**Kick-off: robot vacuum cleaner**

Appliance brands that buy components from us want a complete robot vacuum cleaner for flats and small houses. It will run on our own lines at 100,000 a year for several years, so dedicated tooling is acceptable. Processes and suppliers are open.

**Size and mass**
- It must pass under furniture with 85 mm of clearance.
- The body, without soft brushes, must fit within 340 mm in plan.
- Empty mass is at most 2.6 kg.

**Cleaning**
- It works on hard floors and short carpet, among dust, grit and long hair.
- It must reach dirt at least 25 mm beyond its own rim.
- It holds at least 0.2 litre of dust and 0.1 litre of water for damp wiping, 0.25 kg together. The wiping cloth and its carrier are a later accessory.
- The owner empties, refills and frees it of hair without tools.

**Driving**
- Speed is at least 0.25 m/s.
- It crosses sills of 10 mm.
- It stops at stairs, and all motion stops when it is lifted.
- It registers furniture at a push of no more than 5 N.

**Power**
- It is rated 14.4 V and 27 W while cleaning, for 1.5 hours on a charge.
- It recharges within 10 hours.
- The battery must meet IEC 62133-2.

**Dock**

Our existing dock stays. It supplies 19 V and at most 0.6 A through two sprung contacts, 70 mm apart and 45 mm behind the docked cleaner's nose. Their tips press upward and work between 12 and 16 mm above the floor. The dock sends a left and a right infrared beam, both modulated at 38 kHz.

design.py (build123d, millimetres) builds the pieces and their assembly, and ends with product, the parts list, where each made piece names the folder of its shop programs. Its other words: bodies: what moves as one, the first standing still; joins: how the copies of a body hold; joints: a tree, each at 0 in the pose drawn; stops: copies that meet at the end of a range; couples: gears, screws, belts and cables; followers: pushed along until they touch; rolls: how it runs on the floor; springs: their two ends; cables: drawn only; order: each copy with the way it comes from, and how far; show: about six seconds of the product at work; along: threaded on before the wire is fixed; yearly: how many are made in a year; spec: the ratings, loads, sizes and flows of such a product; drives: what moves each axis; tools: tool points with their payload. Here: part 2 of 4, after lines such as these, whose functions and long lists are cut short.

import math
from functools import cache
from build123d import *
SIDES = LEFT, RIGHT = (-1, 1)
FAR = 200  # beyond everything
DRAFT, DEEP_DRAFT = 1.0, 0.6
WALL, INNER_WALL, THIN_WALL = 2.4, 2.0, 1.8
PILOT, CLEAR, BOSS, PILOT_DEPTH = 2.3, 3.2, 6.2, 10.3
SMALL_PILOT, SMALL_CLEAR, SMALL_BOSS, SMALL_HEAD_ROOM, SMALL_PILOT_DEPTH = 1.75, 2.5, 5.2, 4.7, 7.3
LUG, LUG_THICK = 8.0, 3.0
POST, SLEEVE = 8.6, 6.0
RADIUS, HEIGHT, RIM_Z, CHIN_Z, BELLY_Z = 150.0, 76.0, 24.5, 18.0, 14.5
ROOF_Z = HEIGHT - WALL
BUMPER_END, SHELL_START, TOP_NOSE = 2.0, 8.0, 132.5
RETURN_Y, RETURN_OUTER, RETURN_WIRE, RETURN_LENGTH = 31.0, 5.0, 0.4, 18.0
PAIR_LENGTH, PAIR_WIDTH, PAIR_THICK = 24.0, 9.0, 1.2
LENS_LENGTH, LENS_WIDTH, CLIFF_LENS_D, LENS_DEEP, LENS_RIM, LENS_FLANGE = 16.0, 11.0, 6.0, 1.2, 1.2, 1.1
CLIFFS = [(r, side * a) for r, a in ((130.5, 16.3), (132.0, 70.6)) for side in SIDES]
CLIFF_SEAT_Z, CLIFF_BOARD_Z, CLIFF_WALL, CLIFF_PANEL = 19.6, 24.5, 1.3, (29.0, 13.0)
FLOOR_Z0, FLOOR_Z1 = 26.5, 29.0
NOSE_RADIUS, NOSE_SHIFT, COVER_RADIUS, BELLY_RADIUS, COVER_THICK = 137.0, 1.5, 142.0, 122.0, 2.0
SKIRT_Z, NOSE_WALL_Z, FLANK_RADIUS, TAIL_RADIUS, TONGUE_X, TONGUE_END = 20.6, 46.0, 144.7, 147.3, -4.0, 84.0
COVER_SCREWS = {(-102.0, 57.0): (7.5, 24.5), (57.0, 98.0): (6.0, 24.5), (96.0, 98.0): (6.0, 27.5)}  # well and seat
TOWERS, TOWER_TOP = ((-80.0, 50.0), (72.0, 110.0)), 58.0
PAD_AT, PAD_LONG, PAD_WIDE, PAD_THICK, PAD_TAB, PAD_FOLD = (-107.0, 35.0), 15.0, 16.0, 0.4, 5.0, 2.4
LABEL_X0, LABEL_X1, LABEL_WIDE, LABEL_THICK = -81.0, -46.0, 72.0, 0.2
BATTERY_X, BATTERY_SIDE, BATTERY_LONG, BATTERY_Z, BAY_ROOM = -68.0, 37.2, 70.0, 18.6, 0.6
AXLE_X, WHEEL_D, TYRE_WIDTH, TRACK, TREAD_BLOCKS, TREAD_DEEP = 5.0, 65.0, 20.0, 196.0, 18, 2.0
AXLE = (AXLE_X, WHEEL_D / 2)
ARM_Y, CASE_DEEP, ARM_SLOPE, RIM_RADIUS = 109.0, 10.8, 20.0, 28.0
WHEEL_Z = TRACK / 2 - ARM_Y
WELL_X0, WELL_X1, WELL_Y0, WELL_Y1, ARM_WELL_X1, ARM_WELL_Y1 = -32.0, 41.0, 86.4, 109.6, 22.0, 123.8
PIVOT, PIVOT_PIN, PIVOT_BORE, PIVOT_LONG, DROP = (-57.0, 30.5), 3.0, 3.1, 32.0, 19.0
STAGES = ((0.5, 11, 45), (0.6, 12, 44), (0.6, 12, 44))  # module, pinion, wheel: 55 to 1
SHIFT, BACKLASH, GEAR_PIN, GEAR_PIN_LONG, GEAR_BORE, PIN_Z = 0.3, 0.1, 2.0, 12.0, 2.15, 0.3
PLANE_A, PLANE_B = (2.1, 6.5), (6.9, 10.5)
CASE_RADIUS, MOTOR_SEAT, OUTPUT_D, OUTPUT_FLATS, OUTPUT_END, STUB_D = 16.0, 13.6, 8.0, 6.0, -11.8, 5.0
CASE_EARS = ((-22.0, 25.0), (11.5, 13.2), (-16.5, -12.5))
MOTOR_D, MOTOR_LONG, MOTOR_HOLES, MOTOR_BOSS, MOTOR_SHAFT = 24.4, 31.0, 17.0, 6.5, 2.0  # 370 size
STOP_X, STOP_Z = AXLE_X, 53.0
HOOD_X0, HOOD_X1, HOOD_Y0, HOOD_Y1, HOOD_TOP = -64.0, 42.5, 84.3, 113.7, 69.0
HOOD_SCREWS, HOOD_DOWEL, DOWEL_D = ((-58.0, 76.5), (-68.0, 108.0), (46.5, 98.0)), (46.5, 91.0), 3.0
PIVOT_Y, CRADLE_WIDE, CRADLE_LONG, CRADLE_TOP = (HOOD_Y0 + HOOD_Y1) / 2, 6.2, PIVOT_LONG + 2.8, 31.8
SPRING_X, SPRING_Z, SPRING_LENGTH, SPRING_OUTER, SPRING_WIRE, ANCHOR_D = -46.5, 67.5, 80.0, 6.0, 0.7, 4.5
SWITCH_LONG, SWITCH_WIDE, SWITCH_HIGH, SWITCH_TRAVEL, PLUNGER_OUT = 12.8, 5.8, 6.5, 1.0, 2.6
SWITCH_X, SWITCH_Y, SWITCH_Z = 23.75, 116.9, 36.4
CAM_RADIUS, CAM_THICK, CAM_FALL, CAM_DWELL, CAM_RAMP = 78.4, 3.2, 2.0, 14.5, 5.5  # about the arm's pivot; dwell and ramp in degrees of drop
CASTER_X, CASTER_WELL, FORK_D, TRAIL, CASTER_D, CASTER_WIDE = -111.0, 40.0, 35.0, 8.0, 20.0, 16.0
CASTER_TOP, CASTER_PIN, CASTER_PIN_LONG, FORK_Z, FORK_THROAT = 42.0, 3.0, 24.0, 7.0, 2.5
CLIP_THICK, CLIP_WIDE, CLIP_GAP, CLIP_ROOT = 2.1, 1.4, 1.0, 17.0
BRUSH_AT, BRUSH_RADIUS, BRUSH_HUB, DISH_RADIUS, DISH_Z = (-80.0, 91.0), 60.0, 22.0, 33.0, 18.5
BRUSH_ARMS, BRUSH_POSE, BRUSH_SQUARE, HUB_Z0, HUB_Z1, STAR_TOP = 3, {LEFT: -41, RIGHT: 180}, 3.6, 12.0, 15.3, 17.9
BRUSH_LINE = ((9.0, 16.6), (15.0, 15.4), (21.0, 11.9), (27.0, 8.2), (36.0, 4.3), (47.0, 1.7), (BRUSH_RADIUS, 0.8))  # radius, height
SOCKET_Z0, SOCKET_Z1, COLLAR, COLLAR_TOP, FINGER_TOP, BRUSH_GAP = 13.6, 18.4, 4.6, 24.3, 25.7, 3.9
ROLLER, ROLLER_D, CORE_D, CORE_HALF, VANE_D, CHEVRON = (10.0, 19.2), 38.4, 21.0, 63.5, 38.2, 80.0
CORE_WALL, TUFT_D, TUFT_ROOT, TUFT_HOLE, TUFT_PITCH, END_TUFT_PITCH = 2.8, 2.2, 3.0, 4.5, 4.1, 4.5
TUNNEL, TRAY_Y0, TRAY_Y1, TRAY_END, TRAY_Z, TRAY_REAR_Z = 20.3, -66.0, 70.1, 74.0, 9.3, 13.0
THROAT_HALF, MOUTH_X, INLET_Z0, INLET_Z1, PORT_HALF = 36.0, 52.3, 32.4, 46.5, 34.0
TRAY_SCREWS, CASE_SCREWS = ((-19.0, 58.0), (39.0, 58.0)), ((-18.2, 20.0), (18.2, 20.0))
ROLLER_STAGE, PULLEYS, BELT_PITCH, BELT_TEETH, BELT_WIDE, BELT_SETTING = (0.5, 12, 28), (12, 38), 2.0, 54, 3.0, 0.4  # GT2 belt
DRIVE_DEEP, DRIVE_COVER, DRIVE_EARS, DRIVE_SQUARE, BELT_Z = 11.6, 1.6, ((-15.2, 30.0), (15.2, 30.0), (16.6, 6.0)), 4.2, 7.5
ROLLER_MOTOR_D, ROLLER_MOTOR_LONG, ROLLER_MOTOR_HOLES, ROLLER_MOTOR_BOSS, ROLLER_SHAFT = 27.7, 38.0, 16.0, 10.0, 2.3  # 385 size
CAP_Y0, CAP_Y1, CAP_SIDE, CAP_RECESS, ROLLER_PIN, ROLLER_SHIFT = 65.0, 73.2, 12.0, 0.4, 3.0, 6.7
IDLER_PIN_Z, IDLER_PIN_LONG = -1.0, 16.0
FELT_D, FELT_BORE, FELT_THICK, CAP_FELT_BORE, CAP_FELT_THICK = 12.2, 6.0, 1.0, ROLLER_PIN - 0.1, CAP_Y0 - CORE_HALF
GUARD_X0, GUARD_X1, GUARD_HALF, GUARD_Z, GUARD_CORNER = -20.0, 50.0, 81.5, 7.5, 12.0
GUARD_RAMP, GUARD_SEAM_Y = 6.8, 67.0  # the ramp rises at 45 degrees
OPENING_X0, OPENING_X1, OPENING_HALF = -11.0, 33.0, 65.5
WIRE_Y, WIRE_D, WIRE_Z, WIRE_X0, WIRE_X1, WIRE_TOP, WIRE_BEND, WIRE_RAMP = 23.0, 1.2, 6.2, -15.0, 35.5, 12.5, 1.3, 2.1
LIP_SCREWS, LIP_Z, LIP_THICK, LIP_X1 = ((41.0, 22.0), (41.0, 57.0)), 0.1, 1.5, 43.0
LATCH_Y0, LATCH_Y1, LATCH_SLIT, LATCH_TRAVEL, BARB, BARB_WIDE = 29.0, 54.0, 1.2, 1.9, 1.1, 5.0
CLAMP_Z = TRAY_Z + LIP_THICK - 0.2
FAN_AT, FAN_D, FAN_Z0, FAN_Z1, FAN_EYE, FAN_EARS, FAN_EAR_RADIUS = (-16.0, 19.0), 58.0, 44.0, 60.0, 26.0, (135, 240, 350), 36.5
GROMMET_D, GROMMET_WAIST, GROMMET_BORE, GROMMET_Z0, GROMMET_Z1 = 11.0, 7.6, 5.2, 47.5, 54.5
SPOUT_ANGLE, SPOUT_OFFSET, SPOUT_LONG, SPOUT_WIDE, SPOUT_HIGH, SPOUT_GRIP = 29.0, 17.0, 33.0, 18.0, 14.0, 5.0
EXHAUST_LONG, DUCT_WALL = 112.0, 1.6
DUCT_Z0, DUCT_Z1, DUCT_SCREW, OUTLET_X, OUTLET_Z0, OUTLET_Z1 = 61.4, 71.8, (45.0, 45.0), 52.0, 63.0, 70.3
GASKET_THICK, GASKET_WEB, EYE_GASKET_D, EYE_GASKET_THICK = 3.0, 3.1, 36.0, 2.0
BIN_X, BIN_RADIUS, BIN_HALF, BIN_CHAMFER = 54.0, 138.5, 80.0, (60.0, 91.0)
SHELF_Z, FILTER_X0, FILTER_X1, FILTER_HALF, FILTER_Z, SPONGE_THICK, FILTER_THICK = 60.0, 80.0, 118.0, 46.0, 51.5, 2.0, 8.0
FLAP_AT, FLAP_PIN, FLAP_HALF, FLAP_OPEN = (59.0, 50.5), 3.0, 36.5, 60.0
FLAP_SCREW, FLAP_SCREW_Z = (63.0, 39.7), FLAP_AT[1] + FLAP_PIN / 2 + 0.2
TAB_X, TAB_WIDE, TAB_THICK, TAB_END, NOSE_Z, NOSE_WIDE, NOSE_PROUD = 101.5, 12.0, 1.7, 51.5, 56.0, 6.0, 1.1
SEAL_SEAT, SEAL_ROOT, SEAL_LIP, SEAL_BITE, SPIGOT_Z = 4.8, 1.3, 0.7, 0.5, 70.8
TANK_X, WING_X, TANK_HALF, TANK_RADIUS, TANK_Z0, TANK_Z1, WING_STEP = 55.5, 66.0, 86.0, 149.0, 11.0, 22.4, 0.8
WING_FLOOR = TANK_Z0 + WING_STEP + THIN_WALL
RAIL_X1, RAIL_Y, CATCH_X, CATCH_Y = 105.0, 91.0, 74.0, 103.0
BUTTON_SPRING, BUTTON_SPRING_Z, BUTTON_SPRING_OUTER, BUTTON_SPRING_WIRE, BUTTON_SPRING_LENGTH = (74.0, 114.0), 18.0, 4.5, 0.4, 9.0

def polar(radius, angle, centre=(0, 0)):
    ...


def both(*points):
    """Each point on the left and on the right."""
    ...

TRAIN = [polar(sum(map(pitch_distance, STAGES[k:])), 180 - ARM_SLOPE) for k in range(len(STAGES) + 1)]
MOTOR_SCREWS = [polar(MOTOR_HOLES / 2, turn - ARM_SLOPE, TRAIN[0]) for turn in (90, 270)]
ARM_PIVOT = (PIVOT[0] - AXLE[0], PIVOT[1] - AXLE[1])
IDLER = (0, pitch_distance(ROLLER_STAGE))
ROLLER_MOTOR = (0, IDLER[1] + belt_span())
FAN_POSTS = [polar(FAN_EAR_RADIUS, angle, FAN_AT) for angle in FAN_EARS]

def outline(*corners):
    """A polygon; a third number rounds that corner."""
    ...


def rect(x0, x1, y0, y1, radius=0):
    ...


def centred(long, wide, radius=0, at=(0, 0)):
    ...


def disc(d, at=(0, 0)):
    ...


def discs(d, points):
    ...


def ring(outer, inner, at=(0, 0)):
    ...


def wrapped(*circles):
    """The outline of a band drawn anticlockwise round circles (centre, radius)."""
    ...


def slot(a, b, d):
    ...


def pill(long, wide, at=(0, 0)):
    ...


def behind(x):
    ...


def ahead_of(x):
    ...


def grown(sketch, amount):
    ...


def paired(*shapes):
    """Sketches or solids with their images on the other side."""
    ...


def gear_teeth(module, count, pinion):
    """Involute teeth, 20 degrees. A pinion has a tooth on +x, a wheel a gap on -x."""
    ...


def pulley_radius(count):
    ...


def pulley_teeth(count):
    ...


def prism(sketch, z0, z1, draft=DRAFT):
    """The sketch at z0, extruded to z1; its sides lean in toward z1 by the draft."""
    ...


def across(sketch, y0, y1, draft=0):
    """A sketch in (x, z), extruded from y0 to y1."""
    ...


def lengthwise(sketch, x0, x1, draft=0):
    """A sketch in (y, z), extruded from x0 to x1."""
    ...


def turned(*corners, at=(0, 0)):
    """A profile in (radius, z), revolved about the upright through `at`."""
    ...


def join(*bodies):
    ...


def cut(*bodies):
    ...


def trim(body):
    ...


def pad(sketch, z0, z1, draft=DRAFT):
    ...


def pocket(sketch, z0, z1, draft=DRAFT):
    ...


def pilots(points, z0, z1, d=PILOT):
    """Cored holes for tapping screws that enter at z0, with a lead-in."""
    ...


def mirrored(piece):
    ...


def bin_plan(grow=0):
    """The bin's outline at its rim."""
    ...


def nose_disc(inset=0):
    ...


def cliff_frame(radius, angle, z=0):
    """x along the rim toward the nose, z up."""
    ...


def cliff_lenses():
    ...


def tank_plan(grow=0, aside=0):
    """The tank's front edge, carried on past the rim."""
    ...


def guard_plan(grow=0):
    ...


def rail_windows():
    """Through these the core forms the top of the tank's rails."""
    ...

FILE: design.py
def belly(lift):
    """All above the underside, with the brush dishes and the step over the tank."""
    body = turned((0, BELLY_Z + lift), (BELLY_RADIUS, BELLY_Z + lift), (COVER_RADIUS + 5, DISH_Z + 1 + lift), (COVER_RADIUS + 5, FLOOR_Z0), (0, FLOOR_Z0))
    dish = turned((0, DISH_Z + lift), (DISH_RADIUS - 9, DISH_Z + lift, 9), (DISH_RADIUS - 4, BELLY_Z + 1.2 + lift), (DISH_RADIUS - 2.5, BELLY_Z + 1.2 + lift),
                  (DISH_RADIUS + 1, BELLY_Z - 0.5 + lift), (0, BELLY_Z - 0.5 + lift), at=BRUSH_AT)
    return body - paired(dish) - prism(tank_plan(0.05 + lift, 0.3), RIM_Z + lift, TANK_Z0, -DRAFT)


def well_foot(at):
    return (BELLY_Z if at[0] < WING_X else RIM_Z) + 1


def underside_wells():
    """For the screws' heads and in front of the cliff lenses."""
    return [*(well for at, (d, seat) in COVER_SCREWS.items() for well in prism(discs(d + 0.2, both(at)), well_foot(at) - 2, seat)),
            *(cliff_frame(*cliff) * prism(pill(PAIR_LENGTH, CLIFF_LENS_D + 1.2), BELLY_Z, CLIFF_SEAT_Z - 1.6, 0) for cliff in CLIFFS)]


def make_bottom_cover():
    plan = nose_disc() + (disc(2 * COVER_RADIUS) & behind(SHELL_START)) + discs(34, both(BRUSH_AT))
    pad_x, pad_y = PAD_AT
    with BuildPart() as cover:
        join(belly(0))
        cut(belly(COVER_THICK))
        trim(prism(plan, FLOOR_Z0, TANK_Z0, DEEP_DRAFT))

        # Screw wells, and access to the top cover's rear screws
        for at, (well, seat) in COVER_SCREWS.items():
            pad(discs(well + 3.4, both(at)), well_foot(at), seat + COVER_THICK)
            pocket(discs(CLEAR, both(at)), seat, seat + COVER_THICK, 0)
        pocket(discs(7, both(TOWERS[1])), RIM_Z, FLOOR_Z0, 0)

        # Cliff windows, each in a sunk panel. A wall between the two lenses rises to the board, round its screw's head
        long, wide = CLIFF_PANEL
        skin = belly(0) - belly(0.4)
        cut([skin & (cliff_frame(*cliff) * prism(centred(long, wide + 6, 1.5, (0, -math.copysign(3, cliff[1]))), BELLY_Z - 1, CLIFF_SEAT_Z, 0)) for cliff in CLIFFS])
        face = CLIFF_BOARD_Z - PAIR_THICK
        wall = prism(centred(CLIFF_WALL, CLIFF_LENS_D + 2.4), CLIFF_SEAT_Z, face - 0.2) - prism(centred(FAR, SMALL_HEAD_ROOM - 0.2), face - 1.9, face, -DRAFT)
        join([cliff_frame(*cliff) * body for cliff in CLIFFS for body in (prism(pill(PAIR_LENGTH + 2, CLIFF_LENS_D + 2.6), CLIFF_SEAT_Z - 2, CLIFF_SEAT_Z, 0), wall)])
        cut(underside_wells(), [place * prism(disc(CLIFF_LENS_D + 0.1), BELLY_Z - CLIFF_SEAT_Z, 0, 0) for place in cliff_lenses()])

        # Charging pads: a frame, a bed and two slots each
        pocket(paired(centred(PAD_LONG + 7, PAD_WIDE + 6, 2.5, PAD_AT) - centred(PAD_LONG - 2.4, PAD_WIDE - 1, 1, PAD_AT)), BELLY_Z, BELLY_Z + 0.6, 0)
        pocket(paired([centred(3 * PAD_THICK, PAD_TAB + 0.2, 0, (pad_x + way * (PAD_LONG - PAD_THICK) / 2, pad_y)) for way in SIDES]), BELLY_Z, BELLY_Z + COVER_THICK + 0.5, 0)

        # Openings for caster, brushes, wheels and guard
        pocket([disc(CASTER_WELL, (CASTER_X, 0)), *discs(12, both(BRUSH_AT)), guard_plan(0.3),
                *paired(rect(WELL_X0, WELL_X1, WELL_Y0, WELL_Y1, 1.5) + rect(WELL_X0, ARM_WELL_X1, WELL_Y0 + 5, ARM_WELL_Y1, 1.5))], BELLY_Z, SKIRT_Z + 0.1, 0)

        # Rails and catches for the tank
        join(paired(prism(rect(WING_X + 2, RAIL_X1, TANK_HALF + 1, RAIL_Y + 2.2), RIM_Z, TANK_Z1 - 2.2), prism(rect(CATCH_X, CATCH_X + 6, CATCH_Y, CATCH_Y + 3), RIM_Z, WING_FLOOR + 2.4)))
        cut(rail_windows())
    return cover.part


def make_charging_pad(folded=True):
    """Its face is z = 0; both tabs pass through slots of the bottom cover and are folded over."""
    t, outer, top = PAD_THICK, PAD_LONG / 2, COVER_THICK + 2 * PAD_THICK
    straight = top + PAD_FOLD - (4 - 0.75 * math.pi) * t
    tip = [(outer, top, 2 * t), (outer - PAD_FOLD, top), (outer - PAD_FOLD, top - t), (outer - t, top - t, t)] if folded else [(outer, straight), (outer - t, straight)]
    tab = across(outline((0, 0), (outer, 0, 2 * t), *tip, (outer - t, t, t), (0, t)), -PAD_TAB / 2, PAD_TAB / 2)
    with BuildPart() as contact:
        pad(centred(PAD_LONG - 4 * t - 1, PAD_WIDE, 1), 0, t, 0)
        join(tab, Rot(0, 0, 180) * tab)
    return contact.part


def make_label():
    with BuildPart() as label:
        with BuildSketch():
            RectangleRounded(LABEL_X1 - LABEL_X0, LABEL_WIDE, 3)
        extrude(amount=LABEL_THICK)
    return label.part


def make_battery_pad():
    with BuildPart() as foam:
        with BuildSketch():
            RectangleRounded(BATTERY_SIDE - 8, BATTERY_LONG - 10, 3)
        extrude(amount=GASKET_THICK)
    return foam.part


# ---------------------------------------------------------------- wheel modules: about the axle, as on the left side

def gear_case_plan(inset=0):
    wide = CASE_RADIUS - inset
    return wrapped((TRAIN[3], wide + 0.1), (TRAIN[2], wide), (TRAIN[0], MOTOR_SEAT - inset), (TRAIN[2], wide))


def gear_case_rim():
    return gear_case_plan() + discs(SMALL_BOSS + 0.2, CASE_EARS)


def switch_cam():
    """An arc about the pivot: it keeps the drop switch pressed until the wheel hangs 17 mm down, of its 20."""
    crest = math.degrees(math.asin((SWITCH_Z - PIVOT[1]) / CAM_RADIUS)) + CAM_DWELL
    end, inner = crest + CAM_RAMP, CAM_RADIUS - CAM_THICK
    at = lambda radius, angle: polar(radius, angle, ARM_PIVOT)
    arc = lambda radius, a, b: Edge.make_three_point_arc(at(radius, a), at(radius, (a + b) / 2), at(radius, b))
    corners = [at(CAM_RADIUS, crest), at(CAM_RADIUS - CAM_FALL, end), at(inner, end)]
    return Face(Wire([arc(CAM_RADIUS, 0, crest), *(Edge.make_line(a, b) for a, b in zip(corners, corners[1:])), arc(inner, end, 0), Edge.make_line(at(inner, 0), at(CAM_RADIUS, 0))]))


def make_left_arm(drilled=True):
    """Swing arm and gear case in one; the motor stands on its inner face. The pivot is cored small and drilled, for a running fit from end to end."""
    tube_end = WELL_Y0 + 0.2 - ARM_Y
    with BuildPart() as arm:
        neck = wrapped((ARM_PIVOT, 4.2), (TRAIN[0], MOTOR_SEAT - 3))
        pad(gear_case_rim() + neck + switch_cam(), 0, THIN_WALL, 0)
        pad((neck - disc(MOTOR_D + 1, TRAIN[0])) & disc(31, ARM_PIVOT), 0, -2, 0)  # against twist
        pad(gear_case_rim(), THIN_WALL, CASE_DEEP)
        pad(switch_cam(), THIN_WALL, CASE_DEEP, DEEP_DRAFT)
        pad(rect(STOP_X - AXLE_X - 3, STOP_X - AXLE_X + 3, 14, STOP_Z - AXLE[1]) - rect(STOP_X - AXLE_X - 1.4, STOP_X - AXLE_X + 1.4, 10, STOP_Z - AXLE[1] - 1.8), 0, CASE_DEEP, DEEP_DRAFT)
        pocket(gear_case_plan(THIN_WALL - 0.2), CASE_DEEP, THIN_WALL)
        join(prism(disc(8.2, ARM_PIVOT), 0, tube_end), prism(disc(7, ARM_PIVOT), THIN_WALL, THIN_WALL + 0.6), prism(disc(20), 0, -5),
             prism(discs(4.5, TRAIN[1:3]), THIN_WALL, PLANE_A[0] - 0.1, 0), prism(discs(3.2, TRAIN[1:3]), 0, -0.6, 0))
        cut(prism(disc(PIVOT_BORE, ARM_PIVOT), tube_end, CASE_DEEP, 0) if drilled else prism(disc(PIVOT_BORE - 0.2, ARM_PIVOT), tube_end, CASE_DEEP, DEEP_DRAFT),
            turned((0, 0), (7.96, 0), (7.96, -4.6), (8.4, -5), (0, -5)), prism(disc(13), 0, THIN_WALL, 0),  # seat of a 688 bearing, which the output gear keeps in
            prism([disc(MOTOR_BOSS + 0.1, TRAIN[0]), *discs(CLEAR, MOTOR_SCREWS)], 0, PLANE_A[0], 0), prism(discs(GEAR_PIN - 0.02, TRAIN[1:3]), PIN_Z, PLANE_A[0], 0),
            pilots(CASE_EARS, CASE_DEEP, 2.5, SMALL_PILOT))
    return arm.part


def make_right_arm(drilled=True):
    return mirrored(make_left_arm(drilled))


def make_left_gear_cover():
    """Shuts the gear pins in and carries their outer ends; the suspension spring hooks into its horn."""
    x, y = SPRING_X - AXLE[0], SPRING_Z - AXLE[1]
    with BuildPart() as cover:
        pad(gear_case_rim() + outline((x, y - 9), (x, y + 3.3, 2), (x - 6.5, y + 3.3, 3), (x - 6, y - 16)), 0, THIN_WALL, 0)
        pad((gear_case_plan(THIN_WALL - 0.1) - gear_case_plan(THIN_WALL + 1)) & disc(2 * MOTOR_SEAT, TRAIN[0]), 0, -1.2, 0)  # spigot
        pad(discs(4.6, TRAIN[1:3]), THIN_WALL, THIN_WALL + 1, 0)
        pocket([disc(STUB_D + 0.2), disc(2.4, (x - 3.2, y)), *discs(GEAR_PIN + 0.1, TRAIN[1:3]), *discs(SMALL_CLEAR, CASE_EARS)], 0, THIN_WALL, 0)
    return cover.part


def make_right_gear_cover():
    return mirrored(make_left_gear_cover())


def make_motor_pinion():
    module, count, _ = STAGES[0]
    with BuildPart() as pinion:
        pad(gear_teeth(module, count, True) - disc(MOTOR_SHAFT - 0.05), PLANE_A[0] + 0.5, PLANE_B[0], 0)
    return pinion.part


def make_first_gear():
    with BuildPart() as gear:
        pad(gear_teeth(STAGES[0][0], STAGES[0][2], False), PLANE_A[0] + 1, PLANE_A[1], 0)
        pad(gear_teeth(*STAGES[1][:2], True), PLANE_A[1], PLANE_B[1], 0)
        pocket(ring(17.5, 5.4), PLANE_A[0] + 1, PLANE_A[1] - 1.8)
        pad(disc(5), PLANE_A[0] + 1, PLANE_A[0], 0)
        pocket(disc(GEAR_BORE), PLANE_A[0], PLANE_B[1], 0)
    return gear.part


def make_second_gear():
    with BuildPart() as gear:
        pad(gear_teeth(*STAGES[2][:2], True), PLANE_A[0], PLANE_B[0], 0)
        pad(gear_teeth(STAGES[1][0], STAGES[1][2], False), *PLANE_B, 0)
        pocket(ring(20.5, 5.4), PLANE_B[1], PLANE_B[0] + 1.8)
        pocket(disc(GEAR_BORE), PLANE_A[0], PLANE_B[1], 0)
    return gear.part


def output_section(play=0):
    return disc(OUTPUT_D + play) & centred(FAR, OUTPUT_FLATS + play)


def make_output_gear():
    """Runs in the ball bearing and the cover; two flats drive the wheel."""
    with BuildPart() as gear:
        pad(gear_teeth(STAGES[2][0], STAGES[2][2], False), PLANE_A[0] + 0.2, PLANE_A[1], 0)
        pocket(ring(20.5, 7), PLANE_A[1], PLANE_A[0] + 2.2)
        join(prism(disc(10), 0, PLANE_A[0] + 0.2, 0), prism(disc(OUTPUT_D + 0.01), 0, -5, 0), prism(output_section(-0.02), -5, OUTPUT_END, DEEP_DRAFT),
             prism(disc(STUB_D + 0.1), PLANE_A[1], CASE_DEEP + THIN_WALL, DEEP_DRAFT))
        cut(pilots([(0, 0)], OUTPUT_END, PLANE_A[1]))
    return gear.part


def rim_section():
    """The rim's outside, from the inner to the outer face, with the rib that keys the tyre."""
    half = TYRE_WIDTH / 2
    return [(RIM_RADIUS - 0.15, WHEEL_Z - half), (RIM_RADIUS, WHEEL_Z - 1), (RIM_RADIUS + 0.8, WHEEL_Z - 1), (RIM_RADIUS + 0.8, WHEEL_Z + 1), (RIM_RADIUS, WHEEL_Z + 1), (RIM_RADIUS - 0.15, WHEEL_Z + half)]


def make_wheel_hub():
    """Dished round the bearing's boss, as a labyrinth against hair."""
    face, inner, bore, end = WHEEL_Z + TYRE_WIDTH / 2, WHEEL_Z - TYRE_WIDTH / 2, RIM_RADIUS - 2.2, OUTPUT_END - 0.2
    with BuildPart() as hub:
        join(turned(*rim_section(), (bore, face), (bore - 0.4, face - 1), (10.9, face - 1), (10.8, -5.7), (5.2, -5.7), (5.2, -5), (CLEAR / 2, -5), (CLEAR / 2, end - 2), (6, end - 2), (6.1, -7.7),
                    (12.7, -7.7), (12.8, face - 3), (bore - 0.2, face - 3), (bore + 0.1, inner)))
        pad([Rot(0, 0, 60 * k) * rect(12, bore + 0.5, -0.7, 0.7) for k in range(6)], face - 3, face - 6.6)
        pocket(output_section(0.12), -5, end, DEEP_DRAFT)
    return hub.part


def make_tyre():
    """Two staggered rows of blocks."""
    radius, half, step = WHEEL_D / 2, TYRE_WIDTH / 2, 360 / TREAD_BLOCKS
    with BuildPart() as tyre:
        join(turned(*rim_section(), (radius - 1.2, WHEEL_Z + half), (radius - 0.25, WHEEL_Z + half - 1.2), (radius, WHEEL_Z), (radius - 0.25, WHEEL_Z - half + 1.2), (radius - 1.2, WHEEL_Z - half)))
        for row in SIDES:
            groove = rect(radius - TREAD_DEEP, radius + 2, -2.1, 2.1)
            pocket([Rot(0, 0, step * (k + (row > 0) / 2)) * groove for k in range(TREAD_BLOCKS)], WHEEL_Z + row * 0.2, WHEEL_Z + row * (half + 1), -1.5)
    return tyre.part


def housing_notches():
    """Open downward: for the motor, the gear case, its stop and its cam, and over the pivot pin with its cradles."""
    motor_x = AXLE[0] + TRAIN[0][0]
    return [prism(rect(motor_x - MOTOR_SEAT - 0.7, motor_x + 19, HOOD_Y0 - 1.5, HOOD_Y0 + 4), FLOOR_Z1, AXLE[1] + TRAIN[0][1] + MOTOR_D / 2 + 1, DEEP_DRAFT),
            prism(rect(motor_x - MOTOR_SEAT - 1, STOP_X - 8.1, HOOD_Y1 - 4, HOOD_Y1 + 1.5), FLOOR_Z1, HOOD_TOP - 5.5, DEEP_DRAFT),
            prism(rect(STOP_X - 20, STOP_X + 10, HOOD_Y1 - 4.2, HOOD_Y1 + 1.7), FLOOR_Z1, STOP_Z, DEEP_DRAFT),
            prism(rect(STOP_X + 5, ARM_WELL_X1 + 0.6, HOOD_Y1 - 4, HOOD_Y1 + 1.5), FLOOR_Z1, HOOD_TOP - 6, DEEP_DRAFT),
            prism(centred(CRADLE_WIDE + 1, CRADLE_LONG + 1, 0, (PIVOT[0], PIVOT_Y)), FLOOR_Z1, PIVOT[1] + PIVOT_PIN / 2 + 0.05, 8)]


def hood_body(inset):
    side = outline((HOOD_X0 + inset, FLOOR_Z1), (HOOD_X1 - inset, FLOOR_Z1), (HOOD_X1 - inset - 0.5, HOOD_TOP - inset, 30 - inset), (HOOD_X0 + inset + 0.5, HOOD_TOP - inset, 8 - inset))
    return across(side, HOOD_Y0 - 1, HOOD_Y1 + 1) & prism(rect(-FAR, FAR, HOOD_Y0 + inset, HOOD_Y1 - inset), FLOOR_Z1, HOOD_TOP, DEEP_DRAFT)


def switch_finger():
    """The plan of the finger over the drop switch."""
    return rect(SWITCH_X + 1, SWITCH_X + SWITCH_HIGH - 1, HOOD_Y1 - 1, SWITCH_Y + 1)


def make_right_housing():
    """Hood over the tyre, located by the pin's cradles and a dowel. It clamps the pivot pin, stops the arm and keeps the drop switch down"""
    top, dowel = SWITCH_Z + SWITCH_LONG / 2 + 0.1, DOWEL_D / 2 + 0.08
    feet = ((HOOD_SCREWS[0][0] - 2, HOOD_Y0), (HOOD_X0, HOOD_SCREWS[1][1]), (HOOD_X1, HOOD_SCREWS[2][1]))
    with BuildPart() as hood:
        join(hood_body(0), prism(switch_finger(), top, top + 2.4))
        pad(rect(PIVOT[0] - 5.4, PIVOT[0] + 2.2, PIVOT_Y - CRADLE_LONG / 2 - 1.9, PIVOT_Y + CRADLE_LONG / 2 + 1.9), FLOOR_Z1, PIVOT[1] + 3.8)
        pad([*(slot(at, foot, LUG) for at, foot in zip(HOOD_SCREWS, feet)), slot(HOOD_DOWEL, (HOOD_X1, HOOD_DOWEL[1]), LUG - 1)], FLOOR_Z1, FLOOR_Z1 + LUG_THICK, 0)
        cut(hood_body(INNER_WALL), housing_notches())
        cut(prism(discs(CLEAR, HOOD_SCREWS), FLOOR_Z1, FLOOR_Z1 + LUG_THICK, 0),
            turned((0, FLOOR_Z1), (dowel + 0.5, FLOOR_Z1), (dowel, FLOOR_Z1 + 0.5), (dowel, FLOOR_Z1 + LUG_THICK), (0, FLOOR_Z1 + LUG_THICK), at=HOOD_DOWEL))
    return hood.part


def make_left_housing():
    return mirrored(make_right_housing())


def coil(outer, wire, length):
    with BuildPart() as spring:
        with BuildSketch():
            Circle(outer / 2)
            Circle(outer / 2 - wire, mode=Mode.SUBTRACT)
        extrude(amount=length)
    return spring.part


def make_suspension_spring():
    return coil(SPRING_OUTER, SPRING_WIRE, SPRING_LENGTH)


def make_return_spring():
    return coil(RETURN_OUTER, RETURN_WIRE, RETURN_LENGTH)


def make_button_spring():
    return coil(BUTTON_SPRING_OUTER, BUTTON_SPRING_WIRE, BUTTON_SPRING_LENGTH)


# ---------------------------------------------------------------- caster, side brushes

def caster_pin_seat():
    """A keyhole that opens downward: the roller is pulled out by hand with its pin, and the robot's weight seats it."""
    half, z = FORK_THROAT / 2, CASTER_D / 2
    throat = outline(*((TRAIL + way * wide, high) for way in SIDES for wide, high in ((half + 0.7, FORK_Z - 0.1), (half, z - 1.6), (half, z))[::way]))
    return across(disc(CASTER_PIN, (TRAIL, z)) + throat, -CASTER_PIN_LONG / 2 - 0.15, CASTER_PIN_LONG / 2 + 0.15)


def caster_clip_slots():
    """They free each keyhole's front lip as a springy clip in the pocket's wall; the rear lip, which takes the knocks of sills, stays solid"""
    back, wall = TRAIL - FORK_THROAT / 2, CASTER_WIDE / 2 + 0.4
    front, side = back - CLIP_THICK, wall + CLIP_WIDE
    room = rect(front - CLIP_GAP, back + CLIP_GAP, wall - 1, side + CLIP_GAP) + rect(front - CLIP_GAP, back + 0.2, side, CASTER_PIN_LONG / 2 + 0.15)
    return prism(paired(room - rect(front, back, 0, side)), FORK_Z - 0.1, CLIP_ROOT, DEEP_DRAFT)

def make_caster_fork():
    """A bowl about the swivel axis, with a pocket for the roller and a stem."""
    rim, top, half, roof = FORK_D / 2, FLOOR_Z0 - 1, CASTER_WIDE / 2 + 0.4, CASTER_D + 0.8
    bowl = turned((0, FORK_Z), (rim - 0.4, FORK_Z, 11), (rim, top), (0, top))
    pocket_plan = rect(TRAIL - CASTER_D / 2 - 0.8, FAR, -half, half)
    cheeks = paired(rect(TRAIL - 3.6, TRAIL + 3.6, half - 1, CASTER_PIN_LONG / 2 + 1.4, 1.8))
    with BuildPart() as fork:
        join(bowl, prism(cheeks, FORK_Z + 11, FORK_Z))
        hollow = turned((0, FORK_Z + THIN_WALL), (rim - 0.4 - THIN_WALL, FORK_Z + THIN_WALL, 11 - THIN_WALL), (rim - THIN_WALL, top), (0, top))
        cut(hollow - prism(grown(pocket_plan, THIN_WALL), FORK_Z, roof + THIN_WALL) - prism(cheeks, FORK_Z, FORK_Z + 7))
        join(prism(disc(SLEEVE + 3), roof + THIN_WALL - 1, FLOOR_Z0), prism(disc(SLEEVE + 0.3), FLOOR_Z0, CASTER_TOP + 0.3, DEEP_DRAFT))
        cut(prism(pocket_plan, FORK_Z - 1, roof, DEEP_DRAFT), caster_pin_seat(), caster_clip_slots(), pilots([(0, 0)], CASTER_TOP + 0.3, roof + 2))
    return fork.part


def make_caster_roller():
    """A barrel about z, cored from both ends."""
    half, rim = CASTER_WIDE / 2, CASTER_D / 2
    with BuildPart() as roller:
        with BuildSketch(Plane.XZ):
            with BuildLine():
                ThreePointArc((rim - 1.2, -half), (rim, 0), (rim - 1.2, half))
                Polyline((rim - 1.2, half), (CASTER_PIN / 2 + 0.18, half), (CASTER_PIN / 2 + 0.08, 0), (CASTER_PIN / 2 + 0.18, -half), (rim - 1.2, -half))
            make_face()
        revolve(axis=Axis.Z)
        for end in SIDES:
            pocket(ring(CASTER_D - 5.8, CASTER_PIN + 3.4), end * half, end)
    return roller.part


def make_brush_hub():
    """Its square socket takes the torque, and two fingers snap over the collar of the gearmotor's shaft; three pegs key the soft arms."""
    inner, bead = COLLAR / 2 + 0.05, BRUSH_GAP / 2
    finger = across(outline((inner, SOCKET_Z1), (inner + 1.1, SOCKET_Z1), (inner + 0.9, FINGER_TOP), (inner + 0.1, FINGER_TOP), (bead, COLLAR_TOP + 0.55), (bead, COLLAR_TOP + 0.3), (inner, COLLAR_TOP + 0.02)), -1.5, 1.5)
    with BuildPart() as hub:
        join(turned((0, HUB_Z0), (BRUSH_HUB / 2 - 0.6, HUB_Z0 + 0.6, 2.5), (BRUSH_HUB / 2, HUB_Z1), (0, HUB_Z1)))
        pad(disc(8), HUB_Z1, SOCKET_Z1)
        pad(discs(2.4, [polar(7.5, 360 * (k + 0.5) / BRUSH_ARMS) for k in range(BRUSH_ARMS)]), HUB_Z1, STAR_TOP, 0)
        pocket(centred(BRUSH_SQUARE + 0.1, BRUSH_SQUARE + 0.1), SOCKET_Z0, SOCKET_Z1, -DEEP_DRAFT)
        join(finger, Rot(0, 0, 180) * finger)
    return hub.part


def brush_sweep(stations):
    """A loft through ellipses (radius, height, width, thickness) that stand across the arm."""
    return Solid.make_loft([Wire([Edge.make_ellipse(wide / 2, thick / 2, Plane((r, 0, z), x_dir=(0, 1, 0), z_dir=(1, 0, 0)))]) for r, z, wide, thick in stations])


@cache
def tuft_root():
    (r0, z0), (r1, z1) = BRUSH_LINE[2:4]
    return Plane((r1, 0, z1), x_dir=(0, 1, 0), z_dir=(r1 - r0, 0, z1 - z0)) * prism(disc(2), -4, 1.5, 0)


@cache
def make_tuft():
    """Nylon bristles, as they splay on the floor."""
    (r, z), *rest = BRUSH_LINE[3:]
    with BuildPart() as tuft:
        join(brush_sweep([(r + 0.01, z, 3.2, 2.8), *((*at, wide, thick) for at, wide, thick in zip(rest, (4.8, 6.8, 9), (2.8, 2.4, 1.4)))]), tuft_root())
    return tuft.part


def make_brush_star():
    """Three soft arms, moulded over the hub and the roots of the tufts."""
    arm = brush_sweep([(*at, wide, thick) for at, wide, thick in zip(BRUSH_LINE, (5, 4.6, 4.2, 4.2), (2.4, 3.2, 4.2, 4.2))]) - tuft_root()
    with BuildPart() as star:
        pad(ring(BRUSH_HUB, 7), HUB_Z1, STAR_TOP, 0)
        join([Rot(0, 0, 360 * k / BRUSH_ARMS) * arm for k in range(BRUSH_ARMS)])
        cut(make_brush_hub())
    return star.part


# ---------------------------------------------------------------- brush tray and roller drive

def arch(radius, at=ROLLER):
    """The tunnel's section, open downward."""
    x, z = at
    foot, flare = z - ROLLER[1] + TRAY_Z, (ROLLER[1] - TRAY_Z) * math.tan(math.radians(DRAFT))
    corners = [(x - radius, z), (x - radius - flare, foot), (x + radius + flare, foot), (x + radius, z)]
    return Face(Wire([*(Edge.make_line(a, b) for a, b in zip(corners, corners[1:])), Edge.make_three_point_arc(corners[-1], (x, z + radius), corners[0])]))


def tray_reliefs():
    """Room under the tray for the guard's lip, the chassis' ramp and the floor."""
    edge = ROLLER[0] + TUNNEL + INNER_WALL + 0.3
    rear = outline((OPENING_X1 - 4, 0), (OPENING_X1 - 3.5, TRAY_REAR_Z), (OPENING_X1, TRAY_REAR_Z), (MOUTH_X - 3.4, FLOOR_Z0), (MOUTH_X - 3, FLOOR_Z1 + 0.2), (MOUTH_X + 5, FLOOR_Z1 + 0.2), (MOUTH_X + 5, 0))
    lanes = [rect(x0, x1, y - LUG, y + LUG) for (x0, x1), (_, y) in zip(((2 * ROLLER[0] - edge - 15, 2 * ROLLER[0] - edge), (edge, edge + 14)), TRAY_SCREWS)]
    return [across(rear, TRAY_Y0, TRAY_END + 5), *paired(prism(lanes, FLOOR_Z1, 0, -0.52))]


def tray_window():
    return lengthwise(rect(-PORT_HALF, PORT_HALF, INLET_Z0, INLET_Z1, 2), MOUTH_X, MOUTH_X - 3, 0)


def tray_pilots():
    return [Plane.XZ * hole for hole in pilots([(ROLLER[0] + u, ROLLER[1] + v) for u, v in CASE_SCREWS], -TRAY_Y0, -TRAY_Y0 - 8.3)]


def tray_bodies(wall):
    """Tunnel over the roller, throat to the bin, and seat of the roller's cap."""
    x, z = ROLLER
    tunnel = across(arch(TUNNEL + wall), TRAY_Y0, TRAY_END) & prism(rect(-FAR, FAR, -FAR, TRAY_Y1 + 0.4 + wall), TRAY_Z, HEIGHT, DEEP_DRAFT)
    roof = across(outline((x - 2, TRAY_Z), (FAR, TRAY_Z), (FAR, INLET_Z1 + 0.3 + wall), (MOUTH_X - 4, INLET_Z1 + 0.3 + wall), (x - 2, z + TUNNEL - 0.4 + wall)), -FAR, FAR)
    throat = roof & prism(rect(x - 1, MOUTH_X - 1.7 + wall / 2, -THROAT_HALF - 0.3 - wall, THROAT_HALF + 0.3 + wall), TRAY_Z, HEIGHT, DEEP_DRAFT)
    seat = prism(rect(x - CAP_SIDE / 2 - 0.3 - wall, x + CAP_SIDE / 2 + 0.3 + wall, TRAY_Y1 - 2, TRAY_END + 4 - wall), TRAY_Z, z + CAP_SIDE / 2 + 0.05 + wall, DEEP_DRAFT)
    return [tunnel, throat, seat]


def make_tray():
    """Houses the roller and leads the dirt to the bin"""
    x, z = ROLLER
    with BuildPart() as tray:
        join(tray_bodies(INNER_WALL))
        join(prism(rect(MOUTH_X - 2.2, MOUTH_X + 2, -PORT_HALF - 6, PORT_HALF + 6), FLOOR_Z1, INLET_Z1 + 3.6) & prism(ahead_of(MOUTH_X), 0, HEIGHT, 0))
        pad([rect(x + u - 3.1, x + u + 3.1, TRAY_Y0 - 1, TRAY_Y0 + 10) for u, _ in CASE_SCREWS], z + 4, z + CASE_SCREWS[0][1] + 3)
        for at in both(*TRAY_SCREWS):
            root = x + math.copysign(TUNNEL - 5, at[0] - x)
            join(prism(slot(at, (root, at[1]), LUG + 0.6), TRAY_Z, FLOOR_Z1 + LUG_THICK))
        post = FAN_POSTS[2]
        join(prism(disc(POST - 0.6, post), z + TUNNEL, GROMMET_Z0), prism(disc(GROMMET_BORE, post), GROMMET_Z0, GROMMET_Z1 - 0.2, DEEP_DRAFT))
        cut(tray_bodies(0))
        cut(tray_reliefs(), tray_window(), prism(rect(-FAR, FAR, -FAR, TRAY_Y0), 0, HEIGHT, 0))
        cut(tray_pilots(), pilots([post], GROMMET_Z1 - 0.2, GROMMET_Z1 - 0.2 - PILOT_DEPTH), prism(discs(CLEAR, both(*TRAY_SCREWS)), FLOOR_Z1, FLOOR_Z1 + LUG_THICK, 0))
    return tray.part


def drive_case_plan(inset=0):
    return wrapped(((0, 0), 9.7 - inset), (IDLER, 15.4 - inset), (ROLLER_MOTOR, 12.7 - inset), (IDLER, 15.4 - inset))


def drive_case_rim():
    return drive_case_plan() + discs(SMALL_BOSS + 0.2, DRIVE_EARS)


def make_drive_case():
    """Closes the tunnel's left end and holds motor, belt and gears; about the roller's axis"""
    motor_screws = [polar(ROLLER_MOTOR_HOLES / 2, turn, ROLLER_MOTOR) for turn in (0, 180)]
    setting = lambda at, d: slot((at[0], at[1] - BELT_SETTING), (at[0], at[1] + BELT_SETTING), d)  # the motor is shifted to tighten the belt
    end_wall = arch(TUNNEL + INNER_WALL, (0, 0)) - rect(OPENING_X1 - 3.5 - ROLLER[0], FAR, -FAR, TRAY_REAR_Z - ROLLER[1])
    with BuildPart() as case:
        pad(end_wall + drive_case_rim() + [slot(at, (at[0] * 0.8, at[1] - 8), 7) for at in CASE_SCREWS], 0, INNER_WALL, 0)
        pad(drive_case_rim(), INNER_WALL, DRIVE_DEEP)
        pocket(drive_case_plan(DRIVE_COVER - 0.1), DRIVE_DEEP, INNER_WALL)
        join(prism(disc(16.4), 0, -4.2), prism(disc(4.6, IDLER), 0, IDLER_PIN_Z - 1, 0))
        cut(turned((0, -3), (6.465, -3), (6.465, 1.6), (6.9, INNER_WALL), (0, INNER_WALL)), prism(disc(10.5), -4.2, -3, 0),  # seat of a 686 bearing
            prism([setting(ROLLER_MOTOR, ROLLER_MOTOR_BOSS + 0.1), *(setting(at, 2.8) for at in motor_screws), *discs(CLEAR, CASE_SCREWS)], 0, INNER_WALL, 0),
            prism(disc(GEAR_PIN - 0.02, IDLER), IDLER_PIN_Z, INNER_WALL, 0),
            pilots(DRIVE_EARS, DRIVE_DEEP, 3, SMALL_PILOT))
    return case.part


def make_drive_cover():
    seat = IDLER_PIN_Z + IDLER_PIN_LONG - DRIVE_DEEP + 0.4  # the idler's pin enters 3.4 deep
    with BuildPart() as cover:
        pad(drive_case_rim(), 0, DRIVE_COVER, 0)
        pad(disc(2.8, (0, -4.8)), 0, BELT_Z - 1.3 - DRIVE_DEEP)  # keeps the roller's gear in
        pad(disc(4.8, IDLER), DRIVE_COVER, seat + 0.9)
        pad((drive_case_plan(DRIVE_COVER) - drive_case_plan(DRIVE_COVER + 1.1)) & disc(26, ROLLER_MOTOR), 0, -1.2, 0)  # spigot
        cut(turned((0, 0), (GEAR_PIN / 2 + 0.35, 0), (GEAR_PIN / 2 + 0.04, 0.3), (GEAR_PIN / 2 + 0.04, seat), (0, seat), at=IDLER), prism(discs(SMALL_CLEAR, DRIVE_EARS), 0, DRIVE_COVER, 0))
    return cover.part


def make_motor_pulley():
    with BuildPart() as pulley:
        pad(disc(2 * pulley_radius(PULLEYS[0]) + 2.4), BELT_Z - 1.3, BELT_Z - 0.3, 0)
        pad(pulley_teeth(PULLEYS[0]), BELT_Z - 0.3, DRIVE_DEEP - 0.4, 0)
        pocket(disc(ROLLER_SHAFT - 0.05), 0, DRIVE_DEEP, 0)
    return pulley.part


def make_idler():
    """The large pulley, with the pinion that drives the roller's gear."""
    with BuildPart() as idler:
        pad(gear_teeth(*ROLLER_STAGE[:2], True), INNER_WALL + 0.2, BELT_Z - 1.2, 0)
        pad(disc(2 * pulley_radius(PULLEYS[1]) + 2), BELT_Z - 1.2, BELT_Z - 0.3, 0)
        pad(pulley_teeth(PULLEYS[1]), BELT_Z - 0.3, DRIVE_DEEP - 0.2, 0)
        pocket(ring(18.6, 5.4), DRIVE_DEEP - 0.2, BELT_Z + 1)
        pocket(disc(GEAR_BORE), 0, DRIVE_DEEP, 0)
    return idler.part


def make_roller_gear():
    """Runs in a ball bearing; its square end drives the roller."""
    with BuildPart() as gear:
        pad(gear_teeth(ROLLER_STAGE[0], ROLLER_STAGE[2], False), INNER_WALL + 0.6, BELT_Z - 1.6, 0)
        join(prism(disc(8), INNER_WALL, INNER_WALL + 0.6, 0), prism(disc(6.01), INNER_WALL, -3, 0), prism(disc(5.96), -3, -5.4, 0), prism(centred(DRIVE_SQUARE, DRIVE_SQUARE, 0.5), -5.4, -9))
        pocket(disc(2.6), BELT_Z - 1.6, -7, DRAFT)
    return gear.part


def make_belt():
    """GT2 belt; its teeth are left out"""
    loop = lambda back: wrapped((IDLER, pulley_radius(PULLEYS[1]) + back), (ROLLER_MOTOR, pulley_radius(PULLEYS[0]) + back))
    with BuildPart() as belt:
        pad(loop(0.8) - loop(0), BELT_Z, BELT_Z + BELT_WIDE, 0)
    return belt.part


# ---------------------------------------------------------------- roller: about its axis z, with the driven end at +z

def core_bore():
    return (prism(disc(CORE_D - 2 * CORE_WALL), -CORE_HALF + 3.5, CORE_HALF - 5.2, DEEP_DRAFT) - prism(disc(9), CORE_HALF - 5.2, CORE_HALF - 10.5)
            + prism(disc(CORE_D - 3.4), -CORE_HALF, -CORE_HALF + 3.5, 0))


def core_socket():
    return prism(disc(CORE_D - 3.4), CORE_HALF, CORE_HALF - 3.2) + prism(centred(DRIVE_SQUARE + 0.2, DRIVE_SQUARE + 0.2), CORE_HALF - 3.2, CORE_HALF - 8.6)


def tuft_places():
    """Two chevron rows between the vanes, with a gap at each guard wire; z points out of the core."""
    row = [*(TUFT_PITCH * k for k in range(-5, 6)), *(end * (WIRE_Y + 2.5 + END_TUFT_PITCH * k) for end in SIDES for k in range(8))]
    return [Plane((*(out * CORE_D / 2 for out in way), z), z_dir=(*way, 0)).location for turn in (-90, 90) for z in sorted(row) for way in [polar(1, turn + chevron(z))]]


def make_roller_core(drilled=True):
    """The tufts are stapled into holes through its wall, which are drilled once the vanes are on."""
    with BuildPart() as core:
        Cylinder(CORE_D / 2, 2 * CORE_HALF)
        cut(core_bore(), core_socket())
        if drilled:
            with Locations(*tuft_places()):
                Hole(TUFT_D / 2, TUFT_HOLE)
    return core.part


def make_roller_plug():
    """Bonded into the core's idle end; it holds the journal pin."""
    with BuildPart() as plug:
        join(turned((0, -CORE_HALF), (CORE_D / 2 - 1.73, -CORE_HALF), (CORE_D / 2 - 1.73, -CORE_HALF + 2.6), (CORE_D / 2 - 2.1, -CORE_HALF + 3.4), (CORE_D / 2 - 3.4, -CORE_HALF + 3.4),
                    (CORE_D / 2 - 3.5, -CORE_HALF + 2), (3.5, -CORE_HALF + 2), (3.3, -CORE_HALF + 10.5), (0, -CORE_HALF + 10.5)))
        pocket(disc(ROLLER_PIN - 0.04), -CORE_HALF, -CORE_HALF + 9, 0)
    return plug.part


def chevron(z):
    """How far a row has turned at z, in degrees."""
    sweep = lambda t: math.hypot(t, 12) - 12
    return CHEVRON * sweep(z) / sweep(CORE_HALF)


def twisted(section, half):
    return Solid.make_loft([Pos(0, 0, z) * Rot(0, 0, chevron(z)) * section.outer_wire() for z in (half * (k / 8 - 1) for k in range(17))])


def make_vanes():
    """Two soft chevron vanes and their end rings, moulded over the core; they wipe the floor, and are notched for the guard's wires."""
    vane = twisted(outline((CORE_D / 2 - 1, -1.6), (VANE_D / 2, -0.6), (VANE_D / 2, 0.6), (CORE_D / 2 - 1, 1.6)), CORE_HALF - 1.5)
    with BuildPart() as vanes:
        join(vane, Rot(0, 0, 180) * vane, [prism(disc(CORE_D + 2.6), end * (CORE_HALF - 2.5), end * CORE_HALF, 0) for end in SIDES])
        cut([prism(ring(ROLLER_D + 1, CORE_D + 2.6), end * WIRE_Y - 1.5, end * WIRE_Y + 1.5, 0) for end in SIDES])
        pocket(disc(CORE_D), -CORE_HALF, CORE_HALF, 0)
    return vanes.part


def make_roller_tuft():
    """Nylon filaments folded round a wire staple; z = 0 is the core's surface. Drawn as one bundle, as short as the floor bends it"""
    root, tip = TUFT_D / 2 + 0.02, (ROLLER_D - CORE_D) / 2 - 0.06
    with BuildPart() as tuft:
        join(turned((0, -TUFT_ROOT), (root, -TUFT_ROOT), (root, 0.3), (root + 0.4, tip), (0, tip)))
    return tuft.part


def make_roller_cap():
    """Holds a 683 bearing behind its felt washer; its open face is z = 0."""
    deep = CAP_Y1 - CAP_Y0
    with BuildPart() as cap:
        pad(centred(CAP_SIDE, CAP_SIDE, 2.5), 0, deep, DEEP_DRAFT)
        cut(turned((0, 0), (3.8, 0), (3.475, 0.3), (3.475, CAP_RECESS + 3), (2.9, CAP_RECESS + 3), (2.8, deep - 1.8), (0, deep - 1.8)))
    return cap.part


def felt_ring(bore, thick):
    with BuildPart() as felt:
        with BuildSketch():
            Circle(FELT_D / 2)
            Circle(bore / 2, mode=Mode.SUBTRACT)
        extrude(amount=thick)
    return felt.part


def make_felt_washer():
    return felt_ring(FELT_BORE, FELT_THICK)


def make_cap_felt():
    """Hugs the journal pin, and fills the gap between the roller's end and its cap."""
    return felt_ring(CAP_FELT_BORE, CAP_FELT_THICK)


# ---------------------------------------------------------------- guard

def guard_slits():
    """Free the inner end of each latch."""
    return paired(prism(rect(GUARD_X1 - 2.5, GUARD_X1 + 1, LATCH_Y0, LATCH_Y0 + LATCH_SLIT), GUARD_Z, SKIRT_Z, -DEEP_DRAFT))


def guard_ramp(inset=0):
    """What lies ahead of the sloping front: a tyre meets any sill up to 14 mm before the guard does, and the guard then slides over it."""
    foot = GUARD_X0 + GUARD_RAMP + inset * math.sqrt(2)
    return across(outline((foot + 2, GUARD_Z - 2), (foot - 12, GUARD_Z + 12), (foot - 12, GUARD_Z - 2)), -FAR, FAR)


def make_guard():
    catch_z, wire_holes = BELLY_Z + COVER_THICK + 0.1, both((WIRE_X0, WIRE_Y), (WIRE_X1, WIRE_Y))
    with BuildPart() as guard:
        pad(guard_plan(), catch_z, GUARD_Z)
        chamfer(guard.faces().sort_by(Axis.Z)[0].edges(), 1.2)
        cut(guard_ramp(), prism(guard_plan(-1.4), catch_z, TRAY_Z) - guard_ramp(1.5))
        pocket(paired(centred(FAR, 0.6, 0, (0, GUARD_SEAM_Y))), GUARD_Z, GUARD_Z + 0.3, 0)
        opening = rect(OPENING_X0, OPENING_X1, -OPENING_HALF, OPENING_HALF, 1) - [centred(4.4, 5, 0, (OPENING_X0, y)) for y in (-44, 0, 44)]
        pocket([opening, *paired(rect(5, 25, TRAY_Y1, CAP_Y1), rect(LIP_X1 + 1, GUARD_X1 - 1.9, LATCH_Y0, LATCH_Y1))], GUARD_Z, TRAY_Z, 0)

        # Two hooks at the front. At the rear the skirt itself bends as two latches; a finger pushes each tab forward until it meets its window
        barb = lambda x, way: outline((x - way * 1.4, catch_z), (x + way * BARB, catch_z), (x + way * BARB, catch_z + 0.5), (x - way * 0.4, catch_z + 2.8), (x - way * 1.4, catch_z + 2.8))
        tip, hook = LATCH_Y0 + LATCH_SLIT + 0.3, (LATCH_Y0 + LATCH_Y1) / 2
        join(paired(across(barb(GUARD_X0, -1), hook - BARB_WIDE, hook + BARB_WIDE), across(barb(GUARD_X1, 1), tip, tip + BARB_WIDE),
                    prism(rect(LIP_X1 + 1 + LATCH_TRAVEL, GUARD_X1 - 1.3, tip, tip + 9), TRAY_Z, GUARD_Z - 1, 0)))
        cut(guard_slits())

        # Bed and back stop for the roller's cap; bosses for wires and lip
        join(prism(rect(ROLLER[0] - 4, ROLLER[0] + 4, OPENING_HALF + 0.8, OPENING_HALF + 2.8), TRAY_Z, ROLLER[1] - CAP_SIDE / 2 - 0.05),
             prism(rect(ROLLER[0] - 4, ROLLER[0] + 4, CAP_Y1 + 0.1, CAP_Y1 + 2.3), TRAY_Z, ROLLER[1], DEEP_DRAFT),
             [boss - guard_ramp() for boss in prism(discs(3.8, wire_holes[:2]), TRAY_Z, WIRE_TOP)], prism(discs(SMALL_HEAD_ROOM + 2.2, both(*LIP_SCREWS)), TRAY_Z, CLAMP_Z, 0))
        cut(prism(discs(WIRE_D + 0.05, wire_holes), GUARD_Z, WIRE_TOP, 0), prism(discs(SMALL_HEAD_ROOM, both(*LIP_SCREWS)), GUARD_Z, TRAY_Z - 0.1, 0),
            prism(discs(SMALL_CLEAR, both(*LIP_SCREWS)), GUARD_Z, CLAMP_Z, 0))
    return guard.part


def make_guard_wire():
    """A staple in the plane y = 0, which keeps cords out of the roller; its front follows the guard's ramp."""
    with BuildPart() as wire:
        with BuildLine(Plane.XZ) as path:
            FilletPolyline((WIRE_X0, WIRE_TOP), (WIRE_X0, WIRE_Z + WIRE_RAMP), (WIRE_X0 + WIRE_RAMP, WIRE_Z), (WIRE_X1, WIRE_Z), (WIRE_X1, WIRE_TOP), radius=WIRE_BEND)
        with BuildSketch(Plane((WIRE_X0, 0, WIRE_TOP))):
            Circle(WIRE_D / 2)
        sweep(path=path.line)
    return wire.part


def make_lip():
    """Soft scraper behind the roller; its edge skims the floor"""
    half, x = OPENING_HALF - 0.5, OPENING_X1 - 2.6
    with BuildPart() as lip:
        pad(rect(x, LIP_X1, -half, half), TRAY_Z, TRAY_Z + LIP_THICK, 0)
        pad(rect(x, OPENING_X1 - 0.2, -half, half) - paired(centred(FAR, 1.8, 0, (0, WIRE_Y))), TRAY_Z, LIP_Z, 4)
        pocket([*discs(SMALL_HEAD_ROOM + 2.5, both(*LIP_SCREWS)), *discs(WIRE_D + 0.4, both((WIRE_X1, WIRE_Y)))], TRAY_Z, TRAY_Z + LIP_THICK, 0)
    return lip.part


def make_lip_clamp():
    half, screws = OPENING_HALF - 0.5, both(*LIP_SCREWS)
    with BuildPart() as clamp:
        pad(rect(OPENING_X1 - 2, LIP_X1 + 1, -half, half), CLAMP_Z, TRAY_REAR_Z - 0.3, 0)
        pad(discs(SMALL_BOSS, screws), TRAY_REAR_Z - 0.3, CLAMP_Z + 5.8)
        cut(pilots(screws, CLAMP_Z, CLAMP_Z + 5.8, SMALL_PILOT), prism(discs(WIRE_D + 0.4, both((WIRE_X1, WIRE_Y))), CLAMP_Z, TRAY_REAR_Z, 0))
    return clamp.part


# ---------------------------------------------------------------- ducts and gaskets

def duct_plan(inset=0):
    """From the bin's outlet to the blower's eye."""
    corner = (OUTLET_X - 5, PORT_HALF - 0.5)
    return wrapped((FAN_AT, FAN_EYE / 2 + 6 - inset), ((corner[0], -corner[1]), 4 - inset), (corner, 4 - inset))


def duct_window():
    return lengthwise(rect(-PORT_HALF, PORT_HALF, OUTLET_Z0, OUTLET_Z1, 2), OUTLET_X, OUTLET_X - 3, 0)


def make_air_duct():
    with BuildPart() as duct:
        pad(duct_plan(), DUCT_Z0, DUCT_Z1)
        join(prism(rect(OUTLET_X - 2.4, OUTLET_X + 2, -PORT_HALF - 3.6, PORT_HALF + 3.6), DUCT_Z0, DUCT_Z1 + DUCT_WALL) & prism(ahead_of(OUTLET_X), 0, HEIGHT, 0),
             prism(rect(OUTLET_X - 1.8, OUTLET_X, -PORT_HALF - 3.6, PORT_HALF + 3.6), DUCT_Z0, OUTLET_Z0 - GASKET_WEB, 0))
        pad(paired(slot(DUCT_SCREW, (DUCT_SCREW[0], PORT_HALF), LUG)), DUCT_Z0, DUCT_Z0 + LUG_THICK, 0)
        pocket(duct_plan(DUCT_WALL), DUCT_Z1, DUCT_Z0 + DUCT_WALL)
        cut(duct_window(), prism([disc(FAN_EYE, FAN_AT), *discs(CLEAR, both(DUCT_SCREW))], DUCT_Z0, DUCT_Z0 + LUG_THICK, 0), prism(duct_plan(-0.2) & ahead_of(OUTLET_X - 2.15), DUCT_Z1, HEIGHT, 0))
    return duct.part


def make_duct_lid():
    with BuildPart() as lid:
        pad(duct_plan(0.1) & ahead_of(OUTLET_X - 2.2), DUCT_Z1, DUCT_Z1 + DUCT_WALL, 0)
        pad((duct_plan(DUCT_WALL + 0.1) - duct_plan(DUCT_WALL + 1.2)) & ahead_of(OUTLET_X - 5), DUCT_Z1, DUCT_Z1 - 1.2, 0)  # tongue for the weld
    return lid.part


def make_exhaust_duct():
    """A diffuser along z, pushed onto the blower's spout; the top cover's wall keeps it on."""
    with BuildPart() as duct:
        pad(centred(SPOUT_WIDE + 2 * DUCT_WALL, SPOUT_HIGH + 2 * DUCT_WALL, 3), 0, EXHAUST_LONG, -DEEP_DRAFT)
        pocket(centred(SPOUT_WIDE + 0.02, SPOUT_HIGH + 0.02, 1.5), 0, SPOUT_GRIP, DEEP_DRAFT)
        pocket(centred(SPOUT_WIDE - 0.8, SPOUT_HIGH - 0.8, 1.2), SPOUT_GRIP, EXHAUST_LONG, -DEEP_DRAFT)
    return duct.part


def port_gasket(high):
    with BuildPart() as gasket:
        with BuildSketch():
            RectangleRounded(2 * (PORT_HALF + GASKET_WEB), high + 2 * GASKET_WEB, 3)
            RectangleRounded(2 * PORT_HALF, high, 2, mode=Mode.SUBTRACT)
        extrude(amount=GASKET_THICK)
    return gasket.part


def make_inlet_gasket():
    return port_gasket(INLET_Z1 - INLET_Z0)


def make_outlet_gasket():
    return port_gasket(OUTLET_Z1 - OUTLET_Z0)


def make_eye_gasket():
    with BuildPart() as gasket:
        with BuildSketch():
            Circle(EYE_GASKET_D / 2)
            Circle(FAN_EYE / 2, mode=Mode.SUBTRACT)
        extrude(amount=EYE_GASKET_THICK)
    return gasket.part


# ---------------------------------------------------------------- dust bin

def bin_ports():
    return [lengthwise(rect(-PORT_HALF, PORT_HALF, z0, z1, 2), BIN_X - 0.5, BIN_X + 2.8, 0) for z0, z1 in ((INLET_Z0, INLET_Z1), (OUTLET_Z0, OUTLET_Z1))]


def make_bin():
    """A nose on each side catches the lid's tabs, and the washer heads of two screws keep the flap's pin in its slots"""
    floor, face = FLOOR_Z1 + INNER_WALL, BIN_HALF - 0.6
    nose = outline((face, NOSE_Z), (BIN_HALF + NOSE_PROUD, NOSE_Z), (BIN_HALF + NOSE_PROUD, NOSE_Z + 0.6), (face, NOSE_Z + 4.6))
    with BuildPart() as tub:
        pad(bin_plan(), ROOF_Z, FLOOR_Z1, DEEP_DRAFT)
        pocket(bin_plan(-INNER_WALL), ROOF_Z, floor, DEEP_DRAFT)
        reach = SEAL_SEAT + 2.5
        ribs = paired(rect(BIN_X + 1.5, BIN_X + reach, 49.1, 50.9), rect(TAB_X - 0.9, TAB_X + 0.9, BIN_HALF - reach, BIN_HALF - 1.2), Rot(0, 0, 15) * rect(BIN_RADIUS - reach, BIN_RADIUS - 1.4, -0.9, 0.9))
        pad(ribs, floor, SHELF_Z, DEEP_DRAFT)
        pad(paired(rect(BIN_X + 1.5, FLAP_AT[0] + 3.6, FLAP_HALF + 0.3, FLAP_HALF + 2.5)), floor, FLAP_SCREW_Z, DEEP_DRAFT)
        pad(discs(SMALL_BOSS + 0.4, both(FLAP_SCREW)), floor, FLAP_SCREW_Z, DEEP_DRAFT)
        cut(pilots(both(FLAP_SCREW), FLAP_SCREW_Z, FLAP_SCREW_Z - SMALL_PILOT_DEPTH, SMALL_PILOT), prism(discs(2.8, both(FLAP_SCREW)), FLOOR_Z1, FLAP_SCREW_Z - SMALL_PILOT_DEPTH - 1.8, DEEP_DRAFT))
        join(paired(lengthwise(nose, TAB_X - NOSE_WIDE / 2, TAB_X + NOSE_WIDE / 2)))
        lead_in = across(outline((BIN_X, FLOOR_Z1), (BIN_X + 1.5, FLOOR_Z1), (BIN_X, FLOOR_Z1 + 1.8)), -FAR, FAR)  # past the gaskets
        cut(across(slot(FLAP_AT, (FLAP_AT[0], SHELF_Z), FLAP_PIN + 0.3), -FLAP_HALF - 4, FLAP_HALF + 4), bin_ports(), lead_in)
    return tub.part
